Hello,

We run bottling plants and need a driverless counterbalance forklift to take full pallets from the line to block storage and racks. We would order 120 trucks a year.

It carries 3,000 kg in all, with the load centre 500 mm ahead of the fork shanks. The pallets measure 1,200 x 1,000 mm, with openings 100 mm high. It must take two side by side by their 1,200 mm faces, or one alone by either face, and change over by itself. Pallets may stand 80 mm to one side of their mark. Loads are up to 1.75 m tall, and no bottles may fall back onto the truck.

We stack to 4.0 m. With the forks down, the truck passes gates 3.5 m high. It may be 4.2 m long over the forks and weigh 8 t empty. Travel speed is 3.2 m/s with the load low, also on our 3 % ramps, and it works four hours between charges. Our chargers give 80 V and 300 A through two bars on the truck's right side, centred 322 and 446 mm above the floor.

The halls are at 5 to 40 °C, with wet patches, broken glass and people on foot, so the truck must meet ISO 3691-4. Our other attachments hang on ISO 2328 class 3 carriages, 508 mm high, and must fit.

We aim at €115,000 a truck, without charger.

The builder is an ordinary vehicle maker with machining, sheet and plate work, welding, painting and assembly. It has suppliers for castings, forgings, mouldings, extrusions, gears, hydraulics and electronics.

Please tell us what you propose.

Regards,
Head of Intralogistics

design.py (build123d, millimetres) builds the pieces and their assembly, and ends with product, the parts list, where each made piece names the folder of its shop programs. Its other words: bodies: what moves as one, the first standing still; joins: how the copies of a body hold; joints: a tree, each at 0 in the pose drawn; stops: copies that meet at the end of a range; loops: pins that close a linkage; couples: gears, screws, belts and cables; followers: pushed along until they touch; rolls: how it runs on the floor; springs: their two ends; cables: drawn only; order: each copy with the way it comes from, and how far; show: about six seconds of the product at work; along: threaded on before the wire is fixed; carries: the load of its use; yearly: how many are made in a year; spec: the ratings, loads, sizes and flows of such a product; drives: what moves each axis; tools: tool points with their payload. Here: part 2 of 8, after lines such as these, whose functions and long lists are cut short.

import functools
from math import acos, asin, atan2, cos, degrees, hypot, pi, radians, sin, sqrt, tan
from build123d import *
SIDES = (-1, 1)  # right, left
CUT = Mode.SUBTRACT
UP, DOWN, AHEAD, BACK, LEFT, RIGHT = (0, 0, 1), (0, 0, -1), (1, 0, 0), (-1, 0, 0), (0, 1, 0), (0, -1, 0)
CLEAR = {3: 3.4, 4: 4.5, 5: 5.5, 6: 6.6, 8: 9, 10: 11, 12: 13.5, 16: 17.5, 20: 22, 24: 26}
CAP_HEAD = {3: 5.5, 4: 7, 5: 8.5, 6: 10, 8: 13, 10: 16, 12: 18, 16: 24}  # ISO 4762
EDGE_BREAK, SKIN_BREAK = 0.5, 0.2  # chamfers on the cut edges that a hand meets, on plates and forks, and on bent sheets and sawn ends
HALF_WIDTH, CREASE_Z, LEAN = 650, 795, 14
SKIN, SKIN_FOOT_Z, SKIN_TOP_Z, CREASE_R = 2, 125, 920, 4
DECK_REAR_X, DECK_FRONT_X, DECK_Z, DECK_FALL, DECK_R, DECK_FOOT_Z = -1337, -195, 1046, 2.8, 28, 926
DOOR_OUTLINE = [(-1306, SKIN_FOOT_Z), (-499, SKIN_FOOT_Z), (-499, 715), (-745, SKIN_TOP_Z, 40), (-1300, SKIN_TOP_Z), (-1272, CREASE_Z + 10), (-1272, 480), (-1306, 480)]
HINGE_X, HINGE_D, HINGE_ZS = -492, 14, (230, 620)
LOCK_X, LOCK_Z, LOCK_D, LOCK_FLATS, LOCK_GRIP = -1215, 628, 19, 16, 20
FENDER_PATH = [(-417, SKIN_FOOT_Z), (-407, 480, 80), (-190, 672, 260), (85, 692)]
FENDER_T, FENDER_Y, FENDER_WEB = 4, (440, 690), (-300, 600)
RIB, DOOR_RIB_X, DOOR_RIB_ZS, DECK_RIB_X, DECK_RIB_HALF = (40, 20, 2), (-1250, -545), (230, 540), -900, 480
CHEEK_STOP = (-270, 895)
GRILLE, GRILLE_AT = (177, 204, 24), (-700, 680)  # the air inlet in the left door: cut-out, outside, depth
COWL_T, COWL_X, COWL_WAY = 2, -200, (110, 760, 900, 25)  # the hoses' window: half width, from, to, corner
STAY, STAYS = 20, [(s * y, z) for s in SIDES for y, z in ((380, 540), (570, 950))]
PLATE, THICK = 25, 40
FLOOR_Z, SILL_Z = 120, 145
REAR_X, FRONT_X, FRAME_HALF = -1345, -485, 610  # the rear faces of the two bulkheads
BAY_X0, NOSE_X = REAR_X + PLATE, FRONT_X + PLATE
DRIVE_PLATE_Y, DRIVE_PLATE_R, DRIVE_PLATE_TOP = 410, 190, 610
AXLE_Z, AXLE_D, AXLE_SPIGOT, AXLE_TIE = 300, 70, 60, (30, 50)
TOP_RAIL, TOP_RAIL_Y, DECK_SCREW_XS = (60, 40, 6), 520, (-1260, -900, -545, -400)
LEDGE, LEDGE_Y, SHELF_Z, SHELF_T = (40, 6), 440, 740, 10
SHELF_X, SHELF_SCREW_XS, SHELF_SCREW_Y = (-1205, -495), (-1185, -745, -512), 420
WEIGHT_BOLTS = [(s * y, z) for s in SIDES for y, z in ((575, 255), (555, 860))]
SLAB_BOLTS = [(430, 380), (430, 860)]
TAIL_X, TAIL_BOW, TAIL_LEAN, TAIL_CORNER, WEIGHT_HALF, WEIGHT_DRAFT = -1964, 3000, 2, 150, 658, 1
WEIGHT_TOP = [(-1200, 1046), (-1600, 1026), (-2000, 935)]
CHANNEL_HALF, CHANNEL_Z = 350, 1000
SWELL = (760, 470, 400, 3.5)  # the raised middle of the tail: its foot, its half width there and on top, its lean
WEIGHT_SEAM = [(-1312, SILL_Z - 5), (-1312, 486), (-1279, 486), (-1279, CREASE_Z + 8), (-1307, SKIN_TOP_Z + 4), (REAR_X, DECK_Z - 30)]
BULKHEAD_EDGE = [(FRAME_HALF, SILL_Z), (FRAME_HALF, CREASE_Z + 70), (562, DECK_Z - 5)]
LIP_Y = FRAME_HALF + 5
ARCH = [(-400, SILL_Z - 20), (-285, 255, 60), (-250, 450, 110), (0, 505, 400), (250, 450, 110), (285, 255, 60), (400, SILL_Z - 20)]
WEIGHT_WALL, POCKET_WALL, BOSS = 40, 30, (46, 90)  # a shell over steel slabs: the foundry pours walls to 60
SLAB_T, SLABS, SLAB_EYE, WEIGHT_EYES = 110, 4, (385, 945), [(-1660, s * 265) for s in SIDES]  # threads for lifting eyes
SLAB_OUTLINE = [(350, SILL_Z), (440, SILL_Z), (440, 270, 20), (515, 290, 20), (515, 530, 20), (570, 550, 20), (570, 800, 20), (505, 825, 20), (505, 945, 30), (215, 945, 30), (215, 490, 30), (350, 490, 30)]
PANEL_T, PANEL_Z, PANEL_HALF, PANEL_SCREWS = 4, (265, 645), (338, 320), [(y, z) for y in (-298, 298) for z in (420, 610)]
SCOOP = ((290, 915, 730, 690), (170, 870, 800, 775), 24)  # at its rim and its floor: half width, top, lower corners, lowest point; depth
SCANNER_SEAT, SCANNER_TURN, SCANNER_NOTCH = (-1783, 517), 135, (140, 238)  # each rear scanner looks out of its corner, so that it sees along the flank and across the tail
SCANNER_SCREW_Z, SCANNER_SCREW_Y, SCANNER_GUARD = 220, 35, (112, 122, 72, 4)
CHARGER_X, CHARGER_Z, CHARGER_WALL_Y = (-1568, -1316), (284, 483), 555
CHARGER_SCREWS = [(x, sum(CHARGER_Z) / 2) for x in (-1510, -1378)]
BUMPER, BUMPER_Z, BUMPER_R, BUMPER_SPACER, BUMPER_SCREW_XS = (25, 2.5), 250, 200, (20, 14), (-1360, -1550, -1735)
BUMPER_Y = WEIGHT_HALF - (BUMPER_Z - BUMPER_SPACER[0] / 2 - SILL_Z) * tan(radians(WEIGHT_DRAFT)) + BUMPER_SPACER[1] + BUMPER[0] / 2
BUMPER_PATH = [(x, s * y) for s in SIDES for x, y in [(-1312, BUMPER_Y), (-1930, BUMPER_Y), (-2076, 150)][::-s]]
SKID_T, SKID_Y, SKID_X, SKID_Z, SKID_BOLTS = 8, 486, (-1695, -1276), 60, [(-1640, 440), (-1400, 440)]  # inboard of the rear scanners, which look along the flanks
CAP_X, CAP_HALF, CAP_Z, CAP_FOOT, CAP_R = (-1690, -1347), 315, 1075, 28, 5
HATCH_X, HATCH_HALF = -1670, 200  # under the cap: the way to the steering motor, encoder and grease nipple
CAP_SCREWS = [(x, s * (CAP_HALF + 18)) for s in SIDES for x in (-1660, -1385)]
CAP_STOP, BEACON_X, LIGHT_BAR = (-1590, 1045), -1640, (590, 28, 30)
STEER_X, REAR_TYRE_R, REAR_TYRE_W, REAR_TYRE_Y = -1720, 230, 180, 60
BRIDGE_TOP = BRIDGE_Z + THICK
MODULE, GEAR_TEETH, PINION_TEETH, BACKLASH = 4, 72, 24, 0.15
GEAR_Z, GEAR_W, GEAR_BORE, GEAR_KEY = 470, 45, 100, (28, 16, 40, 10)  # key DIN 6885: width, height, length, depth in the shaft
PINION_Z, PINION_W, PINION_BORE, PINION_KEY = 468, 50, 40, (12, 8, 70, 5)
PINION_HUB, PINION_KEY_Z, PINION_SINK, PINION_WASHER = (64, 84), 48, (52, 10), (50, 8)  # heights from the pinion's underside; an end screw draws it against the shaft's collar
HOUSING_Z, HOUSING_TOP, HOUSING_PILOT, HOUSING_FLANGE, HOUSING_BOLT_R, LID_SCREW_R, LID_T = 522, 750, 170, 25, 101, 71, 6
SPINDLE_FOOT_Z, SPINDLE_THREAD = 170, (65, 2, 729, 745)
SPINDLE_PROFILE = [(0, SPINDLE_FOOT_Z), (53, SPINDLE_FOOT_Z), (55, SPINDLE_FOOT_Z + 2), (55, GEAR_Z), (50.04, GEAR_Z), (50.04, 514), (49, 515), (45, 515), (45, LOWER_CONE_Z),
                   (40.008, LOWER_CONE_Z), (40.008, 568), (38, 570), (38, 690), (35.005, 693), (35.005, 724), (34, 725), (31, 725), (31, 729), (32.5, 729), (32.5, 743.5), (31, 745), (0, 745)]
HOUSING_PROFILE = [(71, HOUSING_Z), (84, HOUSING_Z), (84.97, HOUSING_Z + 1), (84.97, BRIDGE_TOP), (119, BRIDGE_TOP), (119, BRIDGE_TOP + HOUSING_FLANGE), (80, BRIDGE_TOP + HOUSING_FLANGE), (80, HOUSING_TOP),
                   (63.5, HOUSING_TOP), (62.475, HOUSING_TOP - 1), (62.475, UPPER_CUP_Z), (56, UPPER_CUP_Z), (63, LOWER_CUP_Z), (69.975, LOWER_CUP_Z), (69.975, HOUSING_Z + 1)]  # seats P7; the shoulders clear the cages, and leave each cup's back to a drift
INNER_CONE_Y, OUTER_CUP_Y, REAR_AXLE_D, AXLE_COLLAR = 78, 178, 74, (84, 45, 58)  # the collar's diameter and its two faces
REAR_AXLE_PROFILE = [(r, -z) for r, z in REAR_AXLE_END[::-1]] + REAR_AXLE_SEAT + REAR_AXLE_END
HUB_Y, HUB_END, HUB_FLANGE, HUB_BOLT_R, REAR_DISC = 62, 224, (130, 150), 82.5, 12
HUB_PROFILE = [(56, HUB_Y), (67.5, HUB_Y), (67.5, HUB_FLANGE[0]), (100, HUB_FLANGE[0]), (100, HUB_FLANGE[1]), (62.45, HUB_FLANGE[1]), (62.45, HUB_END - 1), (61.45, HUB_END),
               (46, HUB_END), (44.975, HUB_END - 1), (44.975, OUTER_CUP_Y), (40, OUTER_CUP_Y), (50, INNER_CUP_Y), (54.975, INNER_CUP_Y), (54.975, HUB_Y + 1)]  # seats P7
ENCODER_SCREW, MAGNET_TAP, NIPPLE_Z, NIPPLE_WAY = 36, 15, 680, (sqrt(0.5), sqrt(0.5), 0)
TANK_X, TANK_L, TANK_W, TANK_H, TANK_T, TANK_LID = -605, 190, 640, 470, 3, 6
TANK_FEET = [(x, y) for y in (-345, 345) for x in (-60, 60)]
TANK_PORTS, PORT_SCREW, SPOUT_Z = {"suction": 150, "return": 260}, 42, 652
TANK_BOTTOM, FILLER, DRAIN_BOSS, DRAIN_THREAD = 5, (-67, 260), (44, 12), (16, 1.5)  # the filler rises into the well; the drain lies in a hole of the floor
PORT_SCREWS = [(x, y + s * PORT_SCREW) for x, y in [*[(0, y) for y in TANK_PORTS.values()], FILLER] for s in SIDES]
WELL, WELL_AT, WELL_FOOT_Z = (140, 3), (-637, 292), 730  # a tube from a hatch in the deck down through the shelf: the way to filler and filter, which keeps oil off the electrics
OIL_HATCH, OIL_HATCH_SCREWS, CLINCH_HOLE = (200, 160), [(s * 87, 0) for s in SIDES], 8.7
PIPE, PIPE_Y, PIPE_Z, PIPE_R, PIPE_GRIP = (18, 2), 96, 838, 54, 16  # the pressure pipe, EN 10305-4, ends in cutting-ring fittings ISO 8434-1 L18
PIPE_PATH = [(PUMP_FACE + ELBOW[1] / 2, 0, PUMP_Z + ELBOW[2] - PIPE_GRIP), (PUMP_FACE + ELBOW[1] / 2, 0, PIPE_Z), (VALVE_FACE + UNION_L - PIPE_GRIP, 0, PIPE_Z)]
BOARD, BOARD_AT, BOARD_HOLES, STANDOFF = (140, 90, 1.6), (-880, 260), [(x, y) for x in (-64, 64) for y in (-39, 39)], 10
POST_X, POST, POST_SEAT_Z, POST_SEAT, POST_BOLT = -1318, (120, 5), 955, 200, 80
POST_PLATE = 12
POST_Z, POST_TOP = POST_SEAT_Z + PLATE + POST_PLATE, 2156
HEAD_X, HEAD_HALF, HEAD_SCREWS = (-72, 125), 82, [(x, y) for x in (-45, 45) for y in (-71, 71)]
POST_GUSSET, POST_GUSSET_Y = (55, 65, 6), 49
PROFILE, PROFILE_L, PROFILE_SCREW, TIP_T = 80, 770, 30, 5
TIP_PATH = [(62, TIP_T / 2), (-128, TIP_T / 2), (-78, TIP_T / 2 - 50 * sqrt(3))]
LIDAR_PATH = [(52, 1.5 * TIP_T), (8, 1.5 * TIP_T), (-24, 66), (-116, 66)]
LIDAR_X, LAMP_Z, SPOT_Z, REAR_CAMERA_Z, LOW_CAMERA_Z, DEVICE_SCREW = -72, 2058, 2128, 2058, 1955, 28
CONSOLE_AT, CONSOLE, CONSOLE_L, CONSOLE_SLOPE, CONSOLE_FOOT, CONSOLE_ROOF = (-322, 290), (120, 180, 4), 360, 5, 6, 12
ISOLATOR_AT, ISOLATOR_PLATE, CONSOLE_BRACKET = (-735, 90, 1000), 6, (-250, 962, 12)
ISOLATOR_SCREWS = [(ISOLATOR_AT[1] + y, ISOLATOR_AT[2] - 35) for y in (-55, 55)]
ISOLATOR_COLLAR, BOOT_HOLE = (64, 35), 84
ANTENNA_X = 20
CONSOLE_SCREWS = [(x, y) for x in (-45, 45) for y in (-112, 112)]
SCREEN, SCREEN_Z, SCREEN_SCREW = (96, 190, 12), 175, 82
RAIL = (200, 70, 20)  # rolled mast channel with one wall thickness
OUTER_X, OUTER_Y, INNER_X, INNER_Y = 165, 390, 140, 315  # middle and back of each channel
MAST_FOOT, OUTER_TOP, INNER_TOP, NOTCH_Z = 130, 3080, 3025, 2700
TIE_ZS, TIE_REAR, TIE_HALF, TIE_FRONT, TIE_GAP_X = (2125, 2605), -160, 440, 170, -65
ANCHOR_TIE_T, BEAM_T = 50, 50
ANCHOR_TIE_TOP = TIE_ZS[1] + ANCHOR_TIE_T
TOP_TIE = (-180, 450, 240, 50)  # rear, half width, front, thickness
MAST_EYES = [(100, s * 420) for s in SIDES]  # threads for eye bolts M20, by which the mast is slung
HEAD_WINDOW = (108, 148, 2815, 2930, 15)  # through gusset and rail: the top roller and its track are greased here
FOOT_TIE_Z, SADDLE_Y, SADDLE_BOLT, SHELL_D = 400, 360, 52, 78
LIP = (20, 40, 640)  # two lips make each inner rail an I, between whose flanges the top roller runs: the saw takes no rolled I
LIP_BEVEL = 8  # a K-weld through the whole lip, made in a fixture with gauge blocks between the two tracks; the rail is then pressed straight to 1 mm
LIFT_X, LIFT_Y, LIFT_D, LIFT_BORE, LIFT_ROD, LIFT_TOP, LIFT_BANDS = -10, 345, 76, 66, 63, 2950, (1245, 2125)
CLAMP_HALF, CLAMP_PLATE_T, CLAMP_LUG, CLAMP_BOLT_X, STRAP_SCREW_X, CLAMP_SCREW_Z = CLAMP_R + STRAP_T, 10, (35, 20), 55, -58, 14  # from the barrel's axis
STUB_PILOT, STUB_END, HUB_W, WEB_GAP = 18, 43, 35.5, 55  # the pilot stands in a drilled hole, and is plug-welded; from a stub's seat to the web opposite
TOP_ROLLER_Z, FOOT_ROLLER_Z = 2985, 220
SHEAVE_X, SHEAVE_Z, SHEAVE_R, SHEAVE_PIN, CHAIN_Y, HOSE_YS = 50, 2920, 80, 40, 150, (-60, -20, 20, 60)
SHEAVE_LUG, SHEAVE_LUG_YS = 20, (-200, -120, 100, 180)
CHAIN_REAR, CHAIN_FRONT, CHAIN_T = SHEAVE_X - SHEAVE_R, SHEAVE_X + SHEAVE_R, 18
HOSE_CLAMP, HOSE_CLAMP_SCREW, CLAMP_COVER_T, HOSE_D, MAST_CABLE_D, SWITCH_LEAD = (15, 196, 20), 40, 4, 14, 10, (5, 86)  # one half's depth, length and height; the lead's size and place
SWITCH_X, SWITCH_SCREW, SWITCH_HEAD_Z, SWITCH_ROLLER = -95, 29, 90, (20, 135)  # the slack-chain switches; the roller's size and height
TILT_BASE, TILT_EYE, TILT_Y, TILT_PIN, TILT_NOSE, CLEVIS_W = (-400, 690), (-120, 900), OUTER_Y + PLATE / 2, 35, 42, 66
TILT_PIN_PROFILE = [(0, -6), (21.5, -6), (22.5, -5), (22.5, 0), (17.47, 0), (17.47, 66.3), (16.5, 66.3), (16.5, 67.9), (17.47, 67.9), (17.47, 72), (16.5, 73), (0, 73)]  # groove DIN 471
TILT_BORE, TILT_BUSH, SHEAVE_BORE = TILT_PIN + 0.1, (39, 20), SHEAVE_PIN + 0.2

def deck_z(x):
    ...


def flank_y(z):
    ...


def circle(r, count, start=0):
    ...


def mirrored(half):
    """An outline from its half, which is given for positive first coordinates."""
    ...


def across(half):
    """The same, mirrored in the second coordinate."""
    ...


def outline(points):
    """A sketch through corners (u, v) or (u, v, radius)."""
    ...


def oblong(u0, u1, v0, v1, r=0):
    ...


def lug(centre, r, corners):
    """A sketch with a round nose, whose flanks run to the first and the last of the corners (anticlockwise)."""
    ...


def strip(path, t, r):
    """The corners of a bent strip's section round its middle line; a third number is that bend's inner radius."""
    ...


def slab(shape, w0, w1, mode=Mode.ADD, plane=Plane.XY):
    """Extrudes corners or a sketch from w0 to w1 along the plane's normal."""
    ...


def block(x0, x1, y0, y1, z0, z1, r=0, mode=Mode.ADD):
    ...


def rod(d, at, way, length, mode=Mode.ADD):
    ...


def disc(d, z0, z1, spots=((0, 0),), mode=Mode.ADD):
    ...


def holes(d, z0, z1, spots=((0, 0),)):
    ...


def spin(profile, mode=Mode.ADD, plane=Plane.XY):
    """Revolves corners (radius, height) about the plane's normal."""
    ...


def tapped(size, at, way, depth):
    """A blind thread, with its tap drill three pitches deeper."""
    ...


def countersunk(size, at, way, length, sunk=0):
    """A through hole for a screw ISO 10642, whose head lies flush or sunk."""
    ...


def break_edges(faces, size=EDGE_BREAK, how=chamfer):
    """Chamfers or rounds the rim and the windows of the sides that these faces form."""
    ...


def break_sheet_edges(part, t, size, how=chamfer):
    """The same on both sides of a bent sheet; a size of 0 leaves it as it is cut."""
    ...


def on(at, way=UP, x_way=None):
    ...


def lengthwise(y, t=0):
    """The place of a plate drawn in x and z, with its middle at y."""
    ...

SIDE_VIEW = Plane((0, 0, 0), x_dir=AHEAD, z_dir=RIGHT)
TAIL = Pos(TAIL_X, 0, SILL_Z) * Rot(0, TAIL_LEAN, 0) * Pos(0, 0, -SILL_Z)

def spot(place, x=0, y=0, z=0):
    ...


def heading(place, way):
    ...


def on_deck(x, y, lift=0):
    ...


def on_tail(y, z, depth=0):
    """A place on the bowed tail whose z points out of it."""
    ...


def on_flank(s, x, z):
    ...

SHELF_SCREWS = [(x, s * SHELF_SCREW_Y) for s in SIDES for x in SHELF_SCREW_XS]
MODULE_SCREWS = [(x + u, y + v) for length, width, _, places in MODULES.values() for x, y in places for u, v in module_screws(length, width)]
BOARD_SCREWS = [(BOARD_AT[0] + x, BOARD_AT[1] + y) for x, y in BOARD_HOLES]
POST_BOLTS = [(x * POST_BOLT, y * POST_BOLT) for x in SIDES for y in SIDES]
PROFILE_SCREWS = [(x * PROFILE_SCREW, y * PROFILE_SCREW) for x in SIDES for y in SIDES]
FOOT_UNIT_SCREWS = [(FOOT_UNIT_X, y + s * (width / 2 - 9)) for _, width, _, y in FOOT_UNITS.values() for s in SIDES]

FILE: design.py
def make_post_seat():
    with BuildPart() as part:
        block(-POST_SEAT / 2, POST_SEAT / 2, -POST_SEAT / 2, POST_SEAT / 2, 0, PLATE, 10)
        holes(50, 0, PLATE, [(28, 0)])
        holes(12, 0, PLATE, POST_BOLTS)
    return part.part


def make_console_bracket():
    """Carries the console through the deck."""
    front, low, t = CONSOLE_BRACKET
    sink = SKIN / cos(radians(DECK_FALL))
    with BuildPart() as part:
        slab([(NOSE_X, low), (front, low), (front, deck_z(front) - sink), (NOSE_X, deck_z(NOSE_X) - sink)], 0, t)
        for x, _ in CONSOLE_SCREWS[::2]:
            seat = lengthwise(0, t).inverse() * on_deck(CONSOLE_AT[0], 0, -SKIN) * Pos(x, 0)
            tapped(6, spot(seat), heading(seat, DOWN), 14)
    return part.part


def make_isolator_bracket():
    """Holds the isolator, so that the deck lifts off over its collar."""
    root, t, half = FRONT_X - ISOLATOR_AT[0], ISOLATOR_PLATE, 80
    with BuildPart() as part:
        slab(strip([(root - t / 2, -half), (root - t / 2, -t / 2), (-half, -t / 2)], t, 1.5 * t), -half, half, plane=SIDE_VIEW)
        slab(lug((0, 0), 55, [(root - 40, -half), (root, -half), (root, half), (root - 40, half)]), -half, 0, Mode.INTERSECT)
        holes(40.5, -t, 0)
        for y, z in ISOLATOR_SCREWS:
            rod(CLEAR[8], (root, y - ISOLATOR_AT[1], z - ISOLATOR_AT[2]), BACK, t, CUT)
    return part.part


def make_cowl_stay():
    with BuildPart() as part:
        block(-STAY / 2, STAY / 2, -STAY / 2, STAY / 2, 0, COWL_X - NOSE_X)
        tapped(8, (0, 0, COWL_X - NOSE_X), DOWN, 17)
    return part.part


KEEPER_T, LOCK_PLAY = 10, 0.6


def make_door_keeper():
    """Stops the door, and takes the lock's tongue behind its nose."""
    face, catch, root, nose = HALF_WIDTH - SKIN, HALF_WIDTH - LOCK_GRIP + LOCK_PLAY, LOCK_X - 58, LOCK_X - 28
    with BuildPart() as part:
        slab([(BAY_X0, 580), (root + 11, 580, 10), (root + 11, catch), (nose, catch), (nose, face), (root + 3, face), (root - 2, FRAME_HALF - 2), (BAY_X0, FRAME_HALF - 2)], 0, KEEPER_T)
    return part.part


# ---------------------------------------------------------------- Counterweight and tail

def weight_plan(z, half, tail, corner, front=-1200):
    """The counterweight's outline at one height: straight flanks, round corners and a bowed tail."""
    y = half - corner
    a = asin(y / (TAIL_BOW - corner))
    x, b = tail + TAIL_BOW - (TAIL_BOW - corner) * cos(a), (a + pi / 2) / 2
    with BuildSketch(Plane.XY.offset(z)) as sketch:
        with BuildLine():
            Polyline((x, -half), (front, -half), (front, half), (x, half))
            ThreePointArc((x, half), (x - corner * cos(b), y + corner * sin(b)), (x - corner * cos(a), y + corner * sin(a)))
            ThreePointArc((x - corner * cos(a), y + corner * sin(a)), (tail, 0), (x - corner * cos(a), -y - corner * sin(a)))
            ThreePointArc((x - corner * cos(a), -y - corner * sin(a)), (x - corner * cos(b), -y - corner * sin(b)), (x, -half))
        make_face()
    return sketch.sketch


def weight_half(z):
    return WEIGHT_HALF - (z - SILL_Z) * tan(radians(WEIGHT_DRAFT))


@functools.cache
def weight_skin(inset=0):
    """The counterweight as its pattern forms it; drawn in by inset, the room inside it."""
    rise, crease_tail = 280, TAIL_X + inset + (CREASE_Z - SILL_Z) * tan(radians(TAIL_LEAN))
    half, corner, top = weight_half(CREASE_Z) - inset, TAIL_CORNER - inset, [(x + (k == 0) * 50, z - inset) for k, (x, z) in enumerate(WEIGHT_TOP)]
    with BuildSketch() as crown:
        with BuildLine():
            ThreePointArc(*top)
            Polyline(top[2], (top[2][0], 0), (top[0][0], 0), top[0])
        make_face()
    plans = [weight_plan(SILL_Z, WEIGHT_HALF - inset, TAIL_X + inset, corner), weight_plan(CREASE_Z, half, crease_tail, corner + 10),
             weight_plan(CREASE_Z + rise, half - rise * tan(radians(LEAN - 1)), crease_tail + 45, corner + 20)]
    foot, wide, narrow, lean = SWELL
    foot_tail = TAIL_X + inset + 3 + (foot - SILL_Z) * tan(radians(TAIL_LEAN))
    with BuildPart() as swell:
        loft([weight_plan(foot, wide - inset, foot_tail, 110 - inset, -1500), weight_plan(CHANNEL_Z - inset, narrow - inset, foot_tail + (CHANNEL_Z - inset - foot) * tan(radians(lean)), 90 - inset, -1500)])
        fillet([e for e in swell.faces().sort_by(Axis.Z)[-1].edges() if e.center().X < -1550], max(30 - inset, 8))
    with BuildPart() as part:
        loft(plans, ruled=True)
        slab(crown.sketch, -700, 700, Mode.INTERSECT, SIDE_VIEW)
        fillet([e for e in part.faces().sort_by(Axis.Z)[-1].edges() if e.center().X < -1250], max(32 - inset, 8))
        fillet([e for e in part.edges() if abs(e.center().Z - CREASE_Z) < 0.1 and e.center().X < -1250], 250 - inset)
        slab(mirrored([(CHANNEL_HALF + 8 + inset / 3, CHANNEL_Z - inset, 15), (CHANNEL_HALF + 110 + inset / 3, CHANNEL_Z - inset + 70), (CHANNEL_HALF + 110 + inset / 3, 1100)]), -2100, -1100, CUT, Plane.YZ)
        add(swell.part)
    return part.part


def panel_outline(gap=0):
    return mirrored([(PANEL_HALF[0] + gap, PANEL_Z[0] - gap), (PANEL_HALF[1] + gap, PANEL_Z[1] + gap, 30 + gap)])


def scanner_seat(s):
    """The back of a rear scanner's pocket; its x points out of the corner."""
    return Pos(SCANNER_SEAT[0], s * SCANNER_SEAT[1], 0) * Rot(0, 0, s * SCANNER_TURN)


@functools.cache
def weight_casting():
    """The shell as it leaves the sand."""
    low, far, wall, skin, inside = SILL_Z - 20, 720, POCKET_WALL, weight_skin(), weight_skin(WEIGHT_WALL)
    notch = SCANNER_NOTCH[0] / 2
    with BuildPart() as room:  # less a foot flange, bolt bosses and the walls of three pockets
        add(inside)
        for s in SIDES:
            block(SCANNER_SEAT[0], -1100, s * 560, s * far, low, SILL_Z + WEIGHT_WALL, mode=CUT)
            slab(oblong(-wall, 200, -notch - wall, notch + wall, 15), low, SCANNER_NOTCH[1] + wall, CUT, Plane(scanner_seat(s)))
        for y, z in WEIGHT_BOLTS:
            s = y / abs(y)
            block(REAR_X - BOSS[1], -1100, y - s * BOSS[0] / 2, s * far, z - BOSS[0] / 2, z + BOSS[0] / 2, 20, CUT)
        block(CHARGER_X[0] - 4 - wall, -1100, -far, wall - CHARGER_WALL_Y, CHARGER_Z[0] - 4 - wall, WEIGHT_SEAM[1][1] + wall, 15, CUT)
    with BuildPart() as recess:  # for the tail panel
        slab(panel_outline(4), -40, 60, plane=Plane.YZ)
        holes(2 * (TAIL_BOW - PANEL_T), 0, 800, [(TAIL_BOW, 0)])
    with BuildPart() as scoop:
        loft([Plane.YZ.offset(x) * outline([(0, lowest, 20 * r), *mirrored([(half, corner, r), (half, top, r)])]) for (half, top, corner, lowest), x, r in zip(SCOOP, (-4, SCOOP[2]), (50, 30))])
    with BuildPart() as part:
        add(skin)
        for hollow in (room.part, TAIL * recess.part, TAIL * scoop.part):
            add(hollow, mode=CUT)
        slab(mirrored([(LIP_Y, low), (LIP_Y, BULKHEAD_EDGE[1][1]), (BULKHEAD_EDGE[2][0] + 5, BULKHEAD_EDGE[2][1]), (BULKHEAD_EDGE[2][0] + 5, 1080)]), REAR_X, -1150, CUT, Plane.YZ)  # seat, between two lips that meet the doors
        slab([(WEIGHT_SEAM[0][0], low), *WEIGHT_SEAM[1:], (WEIGHT_SEAM[-1][0], 1080), (-1150, 1080), (-1150, low)], -far, far, CUT, SIDE_VIEW)
        block(HATCH_X, -1300, -HATCH_HALF, HATCH_HALF, 900, 1080, 20, CUT)
        slab(ARCH, -2080, -1850, CUT, Plane.YZ)
        for s in SIDES:
            slab(oblong(0, 200, -notch, notch), low, SCANNER_NOTCH[1], CUT, Plane(scanner_seat(s)))
            slab(oblong(-wall - 1, 1, -s * notch, -s * (notch - 24)), low, SILL_Z + 60, CUT, Plane(scanner_seat(s)))  # cable way
        block(CHARGER_X[0] - 4, -1270, -far, -CHARGER_WALL_Y, CHARGER_Z[0] - 4, WEIGHT_SEAM[1][1], mode=CUT)
    return part.part


def make_ballast_slab():
    with BuildPart() as part:
        slab(SLAB_OUTLINE, -SLAB_T / 2, SLAB_T / 2)
        holes(CLEAR[20], -SLAB_T / 2, SLAB_T / 2, SLAB_BOLTS)
        tapped(16, (*SLAB_EYE, 0), RIGHT, 30)
    return part.part


def make_counterweight():
    casting = weight_casting()
    with BuildPart() as part:
        add(casting)
        for y, z in WEIGHT_BOLTS:
            tapped(20, (REAR_X, y, z), BACK, 42)
        for x, z in CHARGER_SCREWS:
            tapped(8, (x, -CHARGER_WALL_Y, z), LEFT, 18)
        for x, y in CAP_SCREWS:
            tapped(6, (x, y, CHANNEL_Z), DOWN, 15)
        for y, z in PANEL_SCREWS:
            seat = on_tail(y, z, PANEL_T)
            tapped(6, spot(seat), heading(seat, DOWN), 15)
        for s in SIDES:
            for k in SIDES:
                tapped(6, spot(scanner_seat(s), 0, k * SCANNER_SCREW_Y, SCANNER_SCREW_Z), heading(scanner_seat(s), BACK), 15)
            for x in BUMPER_SCREW_XS:
                tapped(8, (x, s * weight_half(BUMPER_Z), BUMPER_Z), (0, -s, 0), 19)
        holes(20, CHANNEL_Z - WEIGHT_WALL, CHANNEL_Z, WEIGHT_EYES)
    return part.part


def make_tail_panel(broken=SKIN_BREAK):
    with BuildPart() as part:
        disc(2 * TAIL_BOW, PANEL_Z[0] - 10, PANEL_Z[1] + 10, [(TAIL_BOW, 0)])
        holes(2 * (TAIL_BOW - PANEL_T), 0, 800, [(TAIL_BOW, 0)])
        slab(panel_outline(), -10, 40, Mode.INTERSECT, Plane.YZ)
        slab(ARCH, -10, 40, CUT, Plane.YZ)
        for y, z in PANEL_SCREWS:
            seat = TAIL.inverse() * on_tail(y, z, -1)
            rod(CLEAR[6], spot(seat), heading(seat, DOWN), PANEL_T + 2, CUT)
        break_sheet_edges(part, PANEL_T, broken, fillet)
    return part.part


def bent_path(corners, r):
    with BuildLine() as path:
        FilletPolyline(*corners, radius=r)
    return path.wire()


def box_section(w, h, wall):
    with BuildSketch() as sketch:
        RectangleRounded(w, h, 1.5 * wall)
        RectangleRounded(w - 2 * wall, h - 2 * wall, 0.5 * wall, mode=CUT)
    return sketch.sketch


def make_bumper():
    size, wall = BUMPER
    path, section = bent_path(BUMPER_PATH, BUMPER_R), box_section(size, size, wall)
    with BuildPart() as part:
        sweep(Plane((*BUMPER_PATH[0], 0), x_dir=LEFT, z_dir=BACK) * section, path)
        for s in SIDES:
            for x in BUMPER_SCREW_XS:
                rod(CLEAR[8], (x, s * BUMPER_Y, 0), (0, -s, 0), size, CUT)
                rod(CAP_HEAD[8] + 1, (x, s * BUMPER_Y, 0), (0, s, 0), size, CUT)  # the screw's head passes the outer wall
    return part.part


def make_skid(s, broken):
    with BuildPart() as part:
        slab(strip([(s * (SKID_Y - 71), FLOOR_Z - SKID_T / 2), (s * SKID_Y, FLOOR_Z - SKID_T / 2), (s * SKID_Y, SKID_Z)], SKID_T, 1.5 * SKID_T), *SKID_X, plane=Plane.YZ)
        slab([(SKID_X[1] + 1, FLOOR_Z - 22), (SKID_X[1] - 125, SKID_Z - 1), (SKID_X[1] + 1, SKID_Z - 1)], -700, 700, CUT, SIDE_VIEW)
        holes(CLEAR[12], FLOOR_Z - SKID_T, FLOOR_Z, [(x, s * y) for x, y in SKID_BOLTS])
        break_sheet_edges(part, SKID_T, broken)
    return part.part


def make_right_skid(broken=SKIN_BREAK):
    return make_skid(-1, broken)


def make_left_skid(broken=SKIN_BREAK):
    return make_skid(1, broken)


def make_scanner_guard():
    """Its back lies on x = 0."""
    width, reach, z, t = SCANNER_GUARD
    with BuildPart() as part:
        slab(strip([(t / 2, SCANNER_SCREW_Z + 13), (t / 2, z + t / 2), (reach, z + t / 2)], t, t), -width / 2, width / 2, plane=SIDE_VIEW)
        fillet(part.edges().filter_by(Axis.Z).group_by(Axis.X)[-1], 40)
        for s in SIDES:
            rod(CLEAR[6], (0, s * SCANNER_SCREW_Y, SCANNER_SCREW_Z), AHEAD, t, CUT)
    return part.part


# ---------------------------------------------------------------- Covers

def flank_section(s):
    """The sheet of one side: upright to the crease, then leaning in."""
    half = SKIN / 2
    y, z = HALF_WIDTH - half, CREASE_Z - half * tan(radians(LEAN / 2))
    return strip([(s * y, 100), (s * y, z), (s * (y - 200 * tan(radians(LEAN))), z + 200)], SKIN, CREASE_R)


def make_door(s, broken):
    with BuildPart() as part:
        slab(flank_section(s), -1400, -400, plane=Plane.YZ)
        slab(DOOR_OUTLINE, -700, 700, Mode.INTERSECT, SIDE_VIEW)
        with BuildSketch(SIDE_VIEW):
            with Locations((LOCK_X, LOCK_Z)):
                Circle(LOCK_D / 2 + 0.1)
                Rectangle(30, LOCK_FLATS + 0.2, mode=Mode.INTERSECT)
        extrude(amount=700, both=True, mode=CUT)
        if s > 0:
            (x, z), half = GRILLE_AT, GRILLE[0] / 2
            slab(oblong(x - half, x + half, z - half, z + half, 2), -700, 700, CUT, SIDE_VIEW)
        break_sheet_edges(part, SKIN, broken)
    return part.part


def make_right_door(broken=SKIN_BREAK):
    return make_door(-1, broken)


def make_left_door(broken=SKIN_BREAK):
    return make_door(1, broken)


def make_cheek(s, broken):
    edge, (knee, top) = HINGE_X + HINGE_D / 2, DOOR_OUTLINE[2:4]
    back = strip(FENDER_PATH, FENDER_T, 0)[:len(FENDER_PATH)]
    with BuildPart() as part:
        slab(flank_section(s), -800, -100, plane=Plane.YZ)
        slab([(edge, SKIN_FOOT_Z), (-300, SKIN_FOOT_Z), (-110, 640), (-128, 700), (DECK_FRONT_X, 830), (DECK_FRONT_X, DECK_FOOT_Z - 2), (top[0] + 8, DECK_FOOT_Z - 2, 1.5), (edge, knee[1] + 2)], -700, 700, Mode.INTERSECT, SIDE_VIEW)
        slab([(back[0][0] - 0.7, 100), *back[1:], (110, 100)], -700, 700, CUT, SIDE_VIEW)
        seat = on_flank(s, *CHEEK_STOP)
        rod(22.3, spot(seat, z=1), heading(seat, DOWN), SKIN + 2, CUT)
        break_sheet_edges(part, SKIN, broken)
    return part.part


def make_right_cheek(broken=SKIN_BREAK):
    return make_cheek(-1, broken)


def make_left_cheek(broken=SKIN_BREAK):
    return make_cheek(1, broken)


def make_fender(broken=SKIN_BREAK):
    half = (FENDER_Y[1] - FENDER_Y[0]) / 2
    with BuildPart() as part:
        slab(strip(FENDER_PATH, FENDER_T, 0), -half, half, plane=SIDE_VIEW)
        break_sheet_edges(part, FENDER_T, broken)
    return part.part


def make_fender_web():
    back = strip(FENDER_PATH, FENDER_T, 0)[:len(FENDER_PATH)]
    with BuildPart() as part:
        block(NOSE_X, FENDER_WEB[0], SILL_Z, FENDER_WEB[1], 0, FENDER_T)
        slab([*back, (back[-1][0], back[0][1])], 0, FENDER_T, CUT)
    return part.part


def make_rib(length):
    section = box_section(*RIB)
    with BuildPart() as part:
        slab(section, 0, length)
    return part.part


def make_door_rib():
    return make_rib(DOOR_RIB_X[1] - DOOR_RIB_X[0])


def make_deck_rib():
    return make_rib(2 * DECK_RIB_HALF)


def deck_body(inset):
    """The room under the deck's outside, drawn in by inset."""
    sink, draw = inset / cos(radians(DECK_FALL)), inset / cos(radians(LEAN))
    with BuildPart() as part:
        slab(mirrored([(flank_y(850) - draw, 850), (flank_y(1100) - draw, 1100)]), -1400, -150, plane=Plane.YZ)
        slab([(-1450, deck_z(-1450) - sink), (-100, deck_z(-100) - sink), (-100, 1200), (-1450, 1200)], -700, 700, CUT, SIDE_VIEW)
        fillet([e for e in part.faces().sort_by(Axis.Z)[-1].edges() if abs(e.center().Y) > 100], DECK_R - inset)
    return part.part


def make_deck(broken=SKIN_BREAK):
    outside, inside = deck_body(0), deck_body(SKIN)
    gap, mouth = POST[0] / 2 + 3, WELL[0] / 2 - WELL[1] - 0.5
    with BuildPart() as part:
        add(outside)
        add(inside, mode=CUT)
        slab([(DECK_REAR_X, 1100), (DECK_REAR_X, DECK_Z - 28), (DOOR_OUTLINE[4][0] - 2, DECK_FOOT_Z), (DECK_FRONT_X, DECK_FOOT_Z), (DECK_FRONT_X, 1100)], -700, 700, Mode.INTERSECT, SIDE_VIEW)
        block(DECK_REAR_X - 20, POST_X + gap, -gap, gap, 1000, 1100, 6, CUT)
        ways = [(CLEAR[6], on_deck(x, s * TOP_RAIL_Y)) for s in SIDES for x in DECK_SCREW_XS] + [(60, on_deck(*CONSOLE_AT)), (BOOT_HOLE, on_deck(*ISOLATOR_AT[:2]))]
        ways += [(CLEAR[8], on_deck(*CONSOLE_AT) * Pos(*p)) for p in CONSOLE_SCREWS] + [(CLINCH_HOLE, on_deck(*WELL_AT) * Pos(*p)) for p in OIL_HATCH_SCREWS]
        for d, seat in ways:
            rod(d, spot(seat, z=1), heading(seat, DOWN), SKIN + 2, CUT)
        slab(oblong(-mouth, mouth, -mouth, mouth, 4), -SKIN - 1, 1, CUT, Plane(on_deck(*WELL_AT)))
        break_sheet_edges(part, SKIN, broken)
    return part.part


WELL_L = deck_z(WELL_AT[0]) - SKIN / cos(radians(DECK_FALL)) - WELL_FOOT_Z


def make_service_well():
    size, wall = WELL
    section, fall = box_section(size, size, wall), size * tan(radians(DECK_FALL))
    with BuildPart() as part:
        slab(section, 0, WELL_L + fall)
        slab([(-size, 0), (size, 0), (size, WELL_L - fall), (-size, WELL_L + fall)], -size, size, Mode.INTERSECT, SIDE_VIEW)
    return part.part


def make_service_hatch():
    length, width = OIL_HATCH
    with BuildPart() as part:
        block(-length / 2, length / 2, -width / 2, width / 2, 0, SKIN, 12)
        holes(CLEAR[6], 0, SKIN, OIL_HATCH_SCREWS)
    return part.part


def make_cowl():
    top, wing, inner = round(deck_z(DECK_FRONT_X)) - 3, 698, DRIVE_PLATE_Y + PLATE
    half, low, high, r = COWL_WAY
    with BuildPart() as part:
        slab(mirrored([(inner - 1, 505), (inner - 1, wing, 15), (HALF_WIDTH - 3, wing), (HALF_WIDTH - 3, CREASE_Z), (round(flank_y(top)) - 4, top, 28)]), 0, COWL_T)
        for s in SIDES:
            block(s * TILT_Y - 52, s * TILT_Y + 52, 765, 955, 0, COWL_T, 15, CUT)
        block(-half, half, low, high, 0, COWL_T, r, CUT)
        holes(CLEAR[8], 0, COWL_T, STAYS)
    return part.part


def make_rear_cap(broken=SKIN_BREAK):
    y, top, foot, gap = CAP_HALF - SKIN / 2, CAP_Z - SKIN / 2, CHANNEL_Z + SKIN / 2, POST[0] / 2 + 3
    start, half = CAP_X[0] + CAP_R + SKIN, CAP_HALF - CAP_R - SKIN - 1
    with BuildPart() as part:
        slab(strip(mirrored([(y + CAP_FOOT, foot), (y, foot, SKIN), (y, top)]), SKIN, CAP_R), start + 1, CAP_X[1], plane=Plane.YZ)
        slab(strip([(start + 5, top), (CAP_X[0] + SKIN / 2, top), (CAP_X[0] + SKIN / 2, CHANNEL_Z + 1)], SKIN, CAP_R), -half, half, plane=SIDE_VIEW)
        block(POST_X - gap, POST_X, -gap, gap, top - 5, top + 5, 6, CUT)
        holes(CLEAR[6], CHANNEL_Z, foot + 2, CAP_SCREWS)
        holes(22.3, top - 2, CAP_Z, [(BEACON_X, 0)])
        rod(22.3, (CAP_STOP[0], -CAP_HALF, CAP_STOP[1]), LEFT, 2 * CAP_HALF, CUT)
        for d, at in ((CLEAR[5], -250), (14, -150), (CLEAR[5], 250)):
            rod(d, (CAP_X[0], at, CAP_STOP[1]), AHEAD, SKIN, CUT)
        break_sheet_edges(part, SKIN, broken)
    return part.part


# ---------------------------------------------------------------- Steering

def gear_outline(teeth):
    """Involute teeth of 20 degrees, one of them on +x."""
    pitch, alpha = MODULE * teeth / 2, radians(20)
    base, tip, root = pitch * cos(alpha), pitch + MODULE, pitch - 1.25 * MODULE

    def flank(r):
        a = acos(min(base / r, 1))
        return (pi / 2 - BACKLASH / MODULE) / teeth + tan(alpha) - alpha - tan(a) + a

    def at(r, a):
        return r * cos(a), r * sin(a)

    start, foot = max(base, root), 0.024 * (base > root)  # the hob rounds the foot of a small gear's teeth
    radii = [start + (tip - start) * (k / 5) ** 1.5 for k in range(6)]
    with BuildSketch() as sketch:
        with BuildLine():
            for k in range(teeth):
                mid, step = 2 * pi * k / teeth, 2 * pi / teeth
                for s in SIDES:
                    Spline([at(r, mid + s * flank(r)) for r in radii])
                    if start > root:
                        ThreePointArc(*[at(root + (start - root) * up, mid + s * (flank(start) + foot * out)) for up, out in ((0, 1), (0.29, 0.34), (1, 0))])
                ThreePointArc(at(tip, mid - flank(tip)), at(tip, mid), at(tip, mid + flank(tip)))
                ThreePointArc(at(root, mid + flank(start) + foot), at(root, mid + step / 2), at(root, mid + step - flank(start) - foot))
        make_face()
    return sketch.sketch


def keyway_top(bore, key):
    return bore / 2 - key[3] + key[1] + 0.3


def keyed_bore(bore, key, length):
    spin([(0, 0), (bore / 2 + 1, 0), (bore / 2, 1), (bore / 2, length - 1), (bore / 2 + 1, length), (0, length)], CUT)
    block(0, keyway_top(bore, key), -key[0] / 2, key[0] / 2, 0, length, mode=CUT)


def make_steering_gear():
    teeth = gear_outline(GEAR_TEETH)
    with BuildPart() as part:
        slab(teeth, 0, GEAR_W)
        keyed_bore(GEAR_BORE, GEAR_KEY, GEAR_W)
    return part.part


def make_steering_pinion():
    teeth, (hub, length) = gear_outline(PINION_TEETH), PINION_HUB
    with BuildPart() as part:
        slab(teeth, 0, PINION_W)
        disc(hub, PINION_W, length)
        keyed_bore(PINION_BORE, PINION_KEY, length)
        holes(PINION_SINK[0], 0, PINION_SINK[1])
    return part.part


def make_pinion_washer():
    d, t = PINION_WASHER
    with BuildPart() as part:
        disc(d, 0, t)
        countersunk(12, (0, 0, t), DOWN, t)
    return part.part


def key_shape(bore, key, z, mode=Mode.ADD):
    """A round-ended key on the +x side of a shaft, with its middle at z."""
    w, h, length, deep = key
    with BuildSketch() as sketch:
        with Locations((0, z)):
            SlotOverall(length, w, rotation=90)
    slab(sketch.sketch, bore / 2 - deep, bore / 2 - deep + h, mode, Plane.YZ)


def make_steering_spindle():
    with BuildPart() as part:
        spin(SPINDLE_PROFILE)
        rod(REAR_AXLE_D, (0, -60, REAR_TYRE_R), LEFT, 120, CUT)
        rod(AXLE_COLLAR[0] + 1, (0, AXLE_COLLAR[1], REAR_TYRE_R), LEFT, 20, CUT)
        holes(12, SPINDLE_FOOT_Z, REAR_TYRE_R)
        tapped(8, (0, 0, SPINDLE_THREAD[3]), DOWN, MAGNET_TAP)
        key_shape(GEAR_BORE, GEAR_KEY, GEAR_Z + GEAR_W / 2, CUT)
    return part.part


def make_steering_housing():
    with BuildPart() as part:
        spin(HOUSING_PROFILE)
        holes(CLEAR[16], BRIDGE_TOP, BRIDGE_TOP + HOUSING_FLANGE, circle(HOUSING_BOLT_R, 8, 22.5))
        for x, y in circle(LID_SCREW_R, 4, 45):
            tapped(6, (x, y, HOUSING_TOP), DOWN, 13)
        rod(8, (0, 0, NIPPLE_Z), NIPPLE_WAY, HOUSING_PILOT, CUT)
    return part.part


def make_encoder_lid():
    with BuildPart() as part:
        disc(162, 0, LID_T)
        holes(25, 0, LID_T)
        holes(CLEAR[6], 0, LID_T, circle(LID_SCREW_R, 4, 45))
        holes(5, 0, LID_T, circle(ENCODER_SCREW, 2, 90))
    return part.part


def make_rear_axle():
    with BuildPart() as part:
        spin(REAR_AXLE_PROFILE)
    return part.part


def make_rear_hub():
    with BuildPart() as part:
        spin(HUB_PROFILE)
        holes(12, *HUB_FLANGE, circle(HUB_BOLT_R, 6))
    return part.part


# ---------------------------------------------------------------- Bay

def make_shelf():
    with BuildPart() as part:
        block(*SHELF_X, -LEDGE_Y, LEDGE_Y, 0, SHELF_T, 10)
        holes(CLEAR[6], 0, SHELF_T, SHELF_SCREWS)
        holes(6, 0, SHELF_T, MODULE_SCREWS)
        with BuildSketch():
            with Locations(WELL_AT):
                RectangleRounded(WELL[0] + 8, WELL[0] + 8, 8)
        extrude(amount=SHELF_T, mode=CUT)
        holes(3, 0, SHELF_T, BOARD_SCREWS)
    return part.part


def make_valve_board():
    with BuildPart() as part:
        block(-BOARD[0] / 2, BOARD[0] / 2, -BOARD[1] / 2, BOARD[1] / 2, 0, BOARD[2])
        holes(3.2, 0, BOARD[2], BOARD_HOLES)
    return part.part

def make_tank_half():
    x = (TANK_L - TANK_T) / 2
    with BuildPart() as part:
        slab(strip([(0, TANK_BOTTOM + TANK_T / 2), (x, TANK_BOTTOM + TANK_T / 2), (x, TANK_H)], TANK_T, TANK_T), TANK_T - TANK_W / 2, TANK_W / 2 - TANK_T, plane=SIDE_VIEW)
        holes(22, TANK_BOTTOM, TANK_BOTTOM + TANK_T)
    return part.part


def make_drain_boss():
    with BuildPart() as part:
        disc(DRAIN_BOSS[0], 0, DRAIN_BOSS[1])
        holes(DRAIN_THREAD[0], 0, DRAIN_BOSS[1])
    return part.part


def make_tank_end():
    y = (TANK_W - TANK_T) / 2
    with BuildPart() as part:
        slab(strip([(y, TANK_H), (y, TANK_T / 2), (y + 42, TANK_T / 2)], TANK_T, TANK_T), -TANK_L / 2 - 4, TANK_L / 2 + 4, plane=Plane.YZ)
        holes(CLEAR[10], 0, TANK_T, [p for p in TANK_FEET if p[1] > 0])
    return part.part


def make_tank_lid():
    with BuildPart() as part:
        block(-TANK_L / 2 - 6, TANK_L / 2 + 6, -TANK_W / 2 - 4, TANK_W / 2 + 4, 0, TANK_LID, 5)
        holes(60, 0, TANK_LID, [(0, y) for y in TANK_PORTS.values()])
        holes(40, 0, TANK_LID, [FILLER])
        holes(6, 0, TANK_LID, PORT_SCREWS)
    return part.part


def make_pressure_pipe():
    d, wall = PIPE
    path = bent_path(PIPE_PATH, PIPE_R)
    with BuildPart() as part:
        with BuildSketch(Plane(PIPE_PATH[0], z_dir=UP)):
            Circle(d / 2)
            Circle(d / 2 - wall, mode=CUT)
        sweep(path=path)
    return part.part


# ---------------------------------------------------------------- Sensor post and console

POST_DEVICES = [(BACK, SPOT_Z), (BACK, REAR_CAMERA_Z), (BACK, LOW_CAMERA_Z), (RIGHT, LAMP_Z), (LEFT, LAMP_Z), (AHEAD, SPOT_Z - 15)]


def on_post(way, z):
    """A place on the post's wall whose x points out of it."""
    return on((way[0] * POST[0] / 2, way[1] * POST[0] / 2, z), UP, way)


def make_post_tube():
    size, wall = POST
    section = box_section(size, size, wall)
    with BuildPart() as part:
        slab(section, POST_Z, POST_TOP)
        for way, z in POST_DEVICES:
            seat = on_post(way, z)
            for d, y in ((5, -DEVICE_SCREW), (14, 0), (5, DEVICE_SCREW)):
                rod(d, spot(seat, y=y), heading(seat, BACK), wall, CUT)
    return part.part


def make_post_foot():
    with BuildPart() as part:
        block(-POST_SEAT / 2, POST_SEAT / 2, -POST_SEAT / 2, POST_SEAT / 2, 0, POST_PLATE, 10)
        holes(104, 0, POST_PLATE)
        holes(CLEAR[12], 0, POST_PLATE, POST_BOLTS)
    return part.part


def make_post_collar():
    with BuildPart() as part:
        block(*HEAD_X, -HEAD_HALF, HEAD_HALF, 0, POST_PLATE, 10)
        block(-48, 48, -48, 48, 0, POST_PLATE, 10, CUT)
        holes(8, 0, POST_PLATE, HEAD_SCREWS)
    return part.part


def make_post_gusset():
    long, high, t = POST_GUSSET
    with BuildPart() as part:
        slab([(0, 0), (0, -high), (8, -high), (long, -12), (long, 0)], 0, t)
    return part.part


def make_head_plate():
    with BuildPart() as part:
        block(*HEAD_X, -HEAD_HALF, HEAD_HALF, 0, POST_PLATE, 10)
        holes(34, 0, POST_PLATE)
        holes(CLEAR[8], 0, POST_PLATE, HEAD_SCREWS + PROFILE_SCREWS)
    return part.part


def profile_outline():
    """80 x 80 with two T-slots in each face."""
    h = PROFILE / 2
    face = [(h - 2, -h), (h, 2 - h)] + [p for y in (-13, 13) for p in ((h, y - 4), (h - 4, y - 4), (h - 4, y - 8), (h - 11, y - 8), (h - 11, y + 8), (h - 4, y + 8), (h - 4, y + 4), (h, y + 4))]
    return [(x * c - y * s, x * s + y * c) for c, s in ((1, 0), (0, 1), (-1, 0), (0, -1)) for x, y in face]


PROFILE_CORE = oblong(-23, 23, -23, 23)


def make_post_extension():
    with BuildPart() as part:
        slab(profile_outline(), 0, PROFILE_L)
        slab(PROFILE_CORE, 0, PROFILE_L, CUT)
        for x, y in PROFILE_SCREWS:
            tapped(8, (x, y, 0), UP, 24)
            tapped(8, (x, y, PROFILE_L), DOWN, 24)
    return part.part


TIP_CAMERA_AT = Pos(TIP_PATH[1][0], 0, TIP_PATH[1][1]) * Rot(0, -30, 0) * on((-TIP_T / 2, 0, -60), UP, BACK)


def make_tip_plate():
    with BuildPart() as part:
        slab(strip(TIP_PATH, TIP_T, TIP_T), -44, 44, plane=SIDE_VIEW)
        holes(30, 0, TIP_T, [(-8, 0)])
        holes(CLEAR[8], 0, TIP_T, PROFILE_SCREWS)
        holes(15, 0, TIP_T, [(-75, 0)])
        for d, y in ((5, -DEVICE_SCREW), (14, 0), (5, DEVICE_SCREW)):
            rod(d, spot(TIP_CAMERA_AT, 1, y), heading(TIP_CAMERA_AT, BACK), TIP_T + 2, CUT)
    return part.part


def make_lidar_bracket():
    top = LIDAR_PATH[-1][1]
    with BuildPart() as part:
        slab(strip(LIDAR_PATH, TIP_T, TIP_T), -44, 44, plane=SIDE_VIEW)
        holes(CLEAR[8], 0, 3 * TIP_T, [p for p in PROFILE_SCREWS if p[0] > 0])
        holes(15, top - TIP_T, top + TIP_T, [(LIDAR_X, 0)])
        holes(CLEAR[5], top - TIP_T, top + TIP_T, [(LIDAR_X, s * DEVICE_SCREW) for s in SIDES])
    return part.part


def on_console(z):
    """A place on the console's rear wall whose x points out of it."""
    return on((-CONSOLE[0] / 2, 0, z), UP, BACK)


def make_console():
    deep, width, wall = CONSOLE
    section, rise = box_section(*CONSOLE), deep * tan(radians(CONSOLE_SLOPE))
    with BuildPart() as part:
        slab(section, -rise, CONSOLE_L + rise)
        slab([(-deep, -rise), (deep, rise), (deep, CONSOLE_L + rise), (-deep, CONSOLE_L - rise)], -width, width, Mode.INTERSECT, SIDE_VIEW)
        for d, z in ((4, -SCREEN_SCREW), (22, 0), (4, SCREEN_SCREW)):
            rod(d, spot(on_console(SCREEN_Z + z)), AHEAD, wall, CUT)
    return part.part


def make_console_foot():
    x, y = CONSOLE[0] / 2 + 8, CONSOLE_SCREWS[1][1] + 12
    with BuildPart() as part:
        block(-x, x, -y, y, 0, CONSOLE_FOOT, 10)
        holes(50, 0, CONSOLE_FOOT)
        holes(CLEAR[6], 0, CONSOLE_FOOT, CONSOLE_SCREWS)
    return part.part


def make_console_roof():
    x, y = CONSOLE[0] / 2, CONSOLE[1] / 2 + 10
    with BuildPart() as part:
        block(-x - 30, x + 8, -y, y, 0, CONSOLE_ROOF, 15)
        holes(12, 0, CONSOLE_ROOF, [(ANTENNA_X, 0)])
    return part.part


# ---------------------------------------------------------------- Mast

def channel(length):
    """A mast rail; its back lies on y = 0, and its flanges point toward -y."""
    deep, flange, wall = RAIL
    slab(mirrored([(deep / 2, 0), (deep / 2, -flange), (deep / 2 - wall, -flange), (deep / 2 - wall, -wall)]), 0, length)


def make_outer_rail():
    with BuildPart() as part:
        channel(NOTCH_Z - MAST_FOOT)
        break_edges(part.faces().filter_by(Plane.XY), SKIN_BREAK)
    return part.part


def make_rail_head():
    """The outer rail's top, without flanges: the top roller stands here, and the inner mast's foot roller enters under it."""
    deep, _, wall = RAIL
    with BuildPart() as part:  # a plate butt-welded on, as the rail is too long for the mill
        block(OUTER_X - deep / 2, OUTER_X + deep / 2, NOTCH_Z, OUTER_TOP, 0, wall)
        slab(oblong(*HEAD_WINDOW), 0, wall, CUT)
        holes(STUB_PILOT, 0, wall, [(INNER_X, TOP_ROLLER_Z)])
        break_edges(part.faces().filter_by(Plane.XY))
    return part.part


def make_inner_rail():
    with BuildPart() as part:
        channel(INNER_TOP - MAST_FOOT)
        break_edges(part.faces().filter_by(Plane.XY), SKIN_BREAK)
        for s in SIDES:  # one for each hand
            rod(STUB_PILOT, (s * (OUTER_X - INNER_X), 0, FOOT_ROLLER_Z - MAST_FOOT), RIGHT, RAIL[2], CUT)
    return part.part


LIP_L = INNER_TOP - LIP[2]


def make_rail_lip():
    """Its track lies on x = 0, and its root on y = 0."""
    with BuildPart() as part:
        block(-LIP[0], 0, 0, LIP[1], -LIP_L / 2, LIP_L / 2)
        chamfer(part.edges().filter_by(Axis.Z).group_by(Axis.Y)[0], LIP_BEVEL)
    return part.part


TIE_OUTLINE = across([(TIE_REAR, TIE_HALF, 70), (OUTER_X - RAIL[0] / 2, TIE_HALF, 100), (TIE_FRONT, OUTER_Y + 25, 12), (TIE_FRONT, OUTER_Y), (TIE_GAP_X, OUTER_Y, 20)])


def make_middle_tie():
    with BuildPart() as part:
        slab(TIE_OUTLINE, 0, THICK)
        break_edges(part.faces().filter_by(Plane.XY))
    return part.part


def make_anchor_tie():
    seat, half = CHAIN_REAR - HOSE_CLAMP[0], HOSE_CLAMP[1] / 2 + 12
    with BuildPart() as part:
        slab(TIE_OUTLINE, 0, ANCHOR_TIE_T)
        slab(across([(TIE_GAP_X - 10, CHAIN_Y + 70), (4, CHAIN_Y + 35, 20), (4, half, 20), (seat, half, 10)]), 0, ANCHOR_TIE_T)
        break_edges(part.faces().filter_by(Plane.XY))
        holes(CLEAR[20], 0, ANCHOR_TIE_T, [(CHAIN_REAR, s * CHAIN_Y) for s in SIDES])
        for s in SIDES:
            tapped(6, (seat, s * HOSE_CLAMP_SCREW, ANCHOR_TIE_T / 2), BACK, 18)
            for k in SIDES:
                tapped(6, (SWITCH_X, s * CHAIN_Y + k * SWITCH_SCREW, ANCHOR_TIE_T), DOWN, 13)
    return part.part


def make_hose_clamp():
    """One of two like halves, which part on x = 0, so that hoses and cables are laid in with their ends on."""
    deep, length, high = HOSE_CLAMP
    with BuildPart() as part:
        block(-deep, 0, -length / 2, length / 2, -high / 2, high / 2)
        for d, y in ((MAST_CABLE_D, HOSE_YS[2]), (HOSE_D, HOSE_YS[3]), SWITCH_LEAD):
            holes(d, -high, high, [(0, s * y) for s in SIDES])
        for s in SIDES:
            rod(CLEAR[6], (0, s * HOSE_CLAMP_SCREW, 0), BACK, deep, CUT)
    return part.part


def make_clamp_cover():
    """Spreads the screws' force over the plastic."""
    _, length, high = HOSE_CLAMP
    with BuildPart() as part:
        block(-high / 2, high / 2, -length / 2, length / 2, 0, CLAMP_COVER_T, 2)
        holes(CLEAR[6], 0, CLAMP_COVER_T, [(0, s * HOSE_CLAMP_SCREW) for s in SIDES])
    return part.part


def make_top_tie():
    rear, half, front, t = TOP_TIE
    with BuildPart() as part:
        slab(across([(rear, half, 45), (front, half, 12), (front, OUTER_Y), (TIE_GAP_X, OUTER_Y, 20)]), 0, t)
        holes(20, 0, t, MAST_EYES)
        break_edges(part.faces().filter_by(Plane.XY))
    return part.part


def make_head_gusset():
    low, high = ANCHOR_TIE_TOP, OUTER_TOP - TOP_TIE[3]
    with BuildPart() as part:
        slab([(TIE_REAR + 50, low), (TIE_FRONT, low), (TOP_TIE[2], low + 60), (TOP_TIE[2], high), (TIE_REAR + 20, high), (TIE_REAR + 70, high - 60, 40), (TIE_REAR + 70, low + 50, 40)], 0, SHEAVE_LUG)
        slab(oblong(*HEAD_WINDOW), 0, SHEAVE_LUG, CUT)
        break_edges(part.faces().filter_by(Plane.XY))
    return part.part


def make_foot_tie():
    flange = OUTER_X - RAIL[0] / 2
    with BuildPart() as part:
        slab(across([(TIE_GAP_X - 2, OUTER_Y, 15), (flange, OUTER_Y), (flange, SADDLE_Y), (34, SADDLE_Y), (34, INNER_Y - 8), (6, INNER_Y - 18, 15)]), 0, THICK)
        holes(CLEAR[12], 0, THICK, [(LIFT_X, s * LIFT_Y) for s in SIDES])
        for x, y in FOOT_UNIT_SCREWS:
            tapped(6, (x, y, THICK), DOWN, 13)
    return part.part


SADDLE_HALF = OUTER_X - RAIL[0] / 2
SADDLE_CAP_H = 58


def make_mast_saddle():
    with BuildPart() as part:
        block(-SADDLE_HALF, SADDLE_HALF, 0, FOOT_TIE_Z - AXLE_Z, 0, THICK)
        holes(SHELL_D, 0, THICK)
        for s in SIDES:
            tapped(12, (s * SADDLE_BOLT, 0, THICK / 2), LEFT, 26)
    return part.part


def make_saddle_cap():
    with BuildPart() as part:
        block(1 - SADDLE_HALF, SADDLE_HALF - 1, 0, SADDLE_CAP_H, 0, THICK)
        holes(SHELL_D, 0, THICK)
        for s in SIDES:
            rod(CLEAR[12], (s * SADDLE_BOLT, 0, THICK / 2), LEFT, SADDLE_CAP_H, CUT)
    return part.part


TOOLING_HOLES = [(110, -25), (110, 45), (160, 10)]  # hold the lug on the mill


def make_tilt_lug():
    x, z = TILT_EYE
    with BuildPart() as part:
        slab(lug((0, 0), TILT_NOSE, [(65 - x, 770 - z), (215 - x, 770 - z, 20), (215 - x, 1070 - z, 20), (70 - x, 1070 - z)]), 0, PLATE)
        holes(CLEAR[8], 0, PLATE, TOOLING_HOLES)
        holes(TILT_BUSH[0], 0, PLATE)
        break_edges(part.faces().filter_by(Plane.XY))
    return part.part


def make_tilt_pin():
    with BuildPart() as part:
        spin(TILT_PIN_PROFILE)
    return part.part


CLAMP_ROOT = OUTER_X - RAIL[0] / 2 - LIFT_X
CLAMP_BOLTS, STRAP_SCREWS = [[(x, k * CLAMP_SCREW_Z) for k in SIDES] for x in (CLAMP_BOLT_X, STRAP_SCREW_X)]


def strap_holes():
    for x, z in STRAP_SCREWS:
        rod(CLEAR[8], (x, -CLAMP_HALF, z), LEFT, 2 * CLAMP_HALF, CUT)
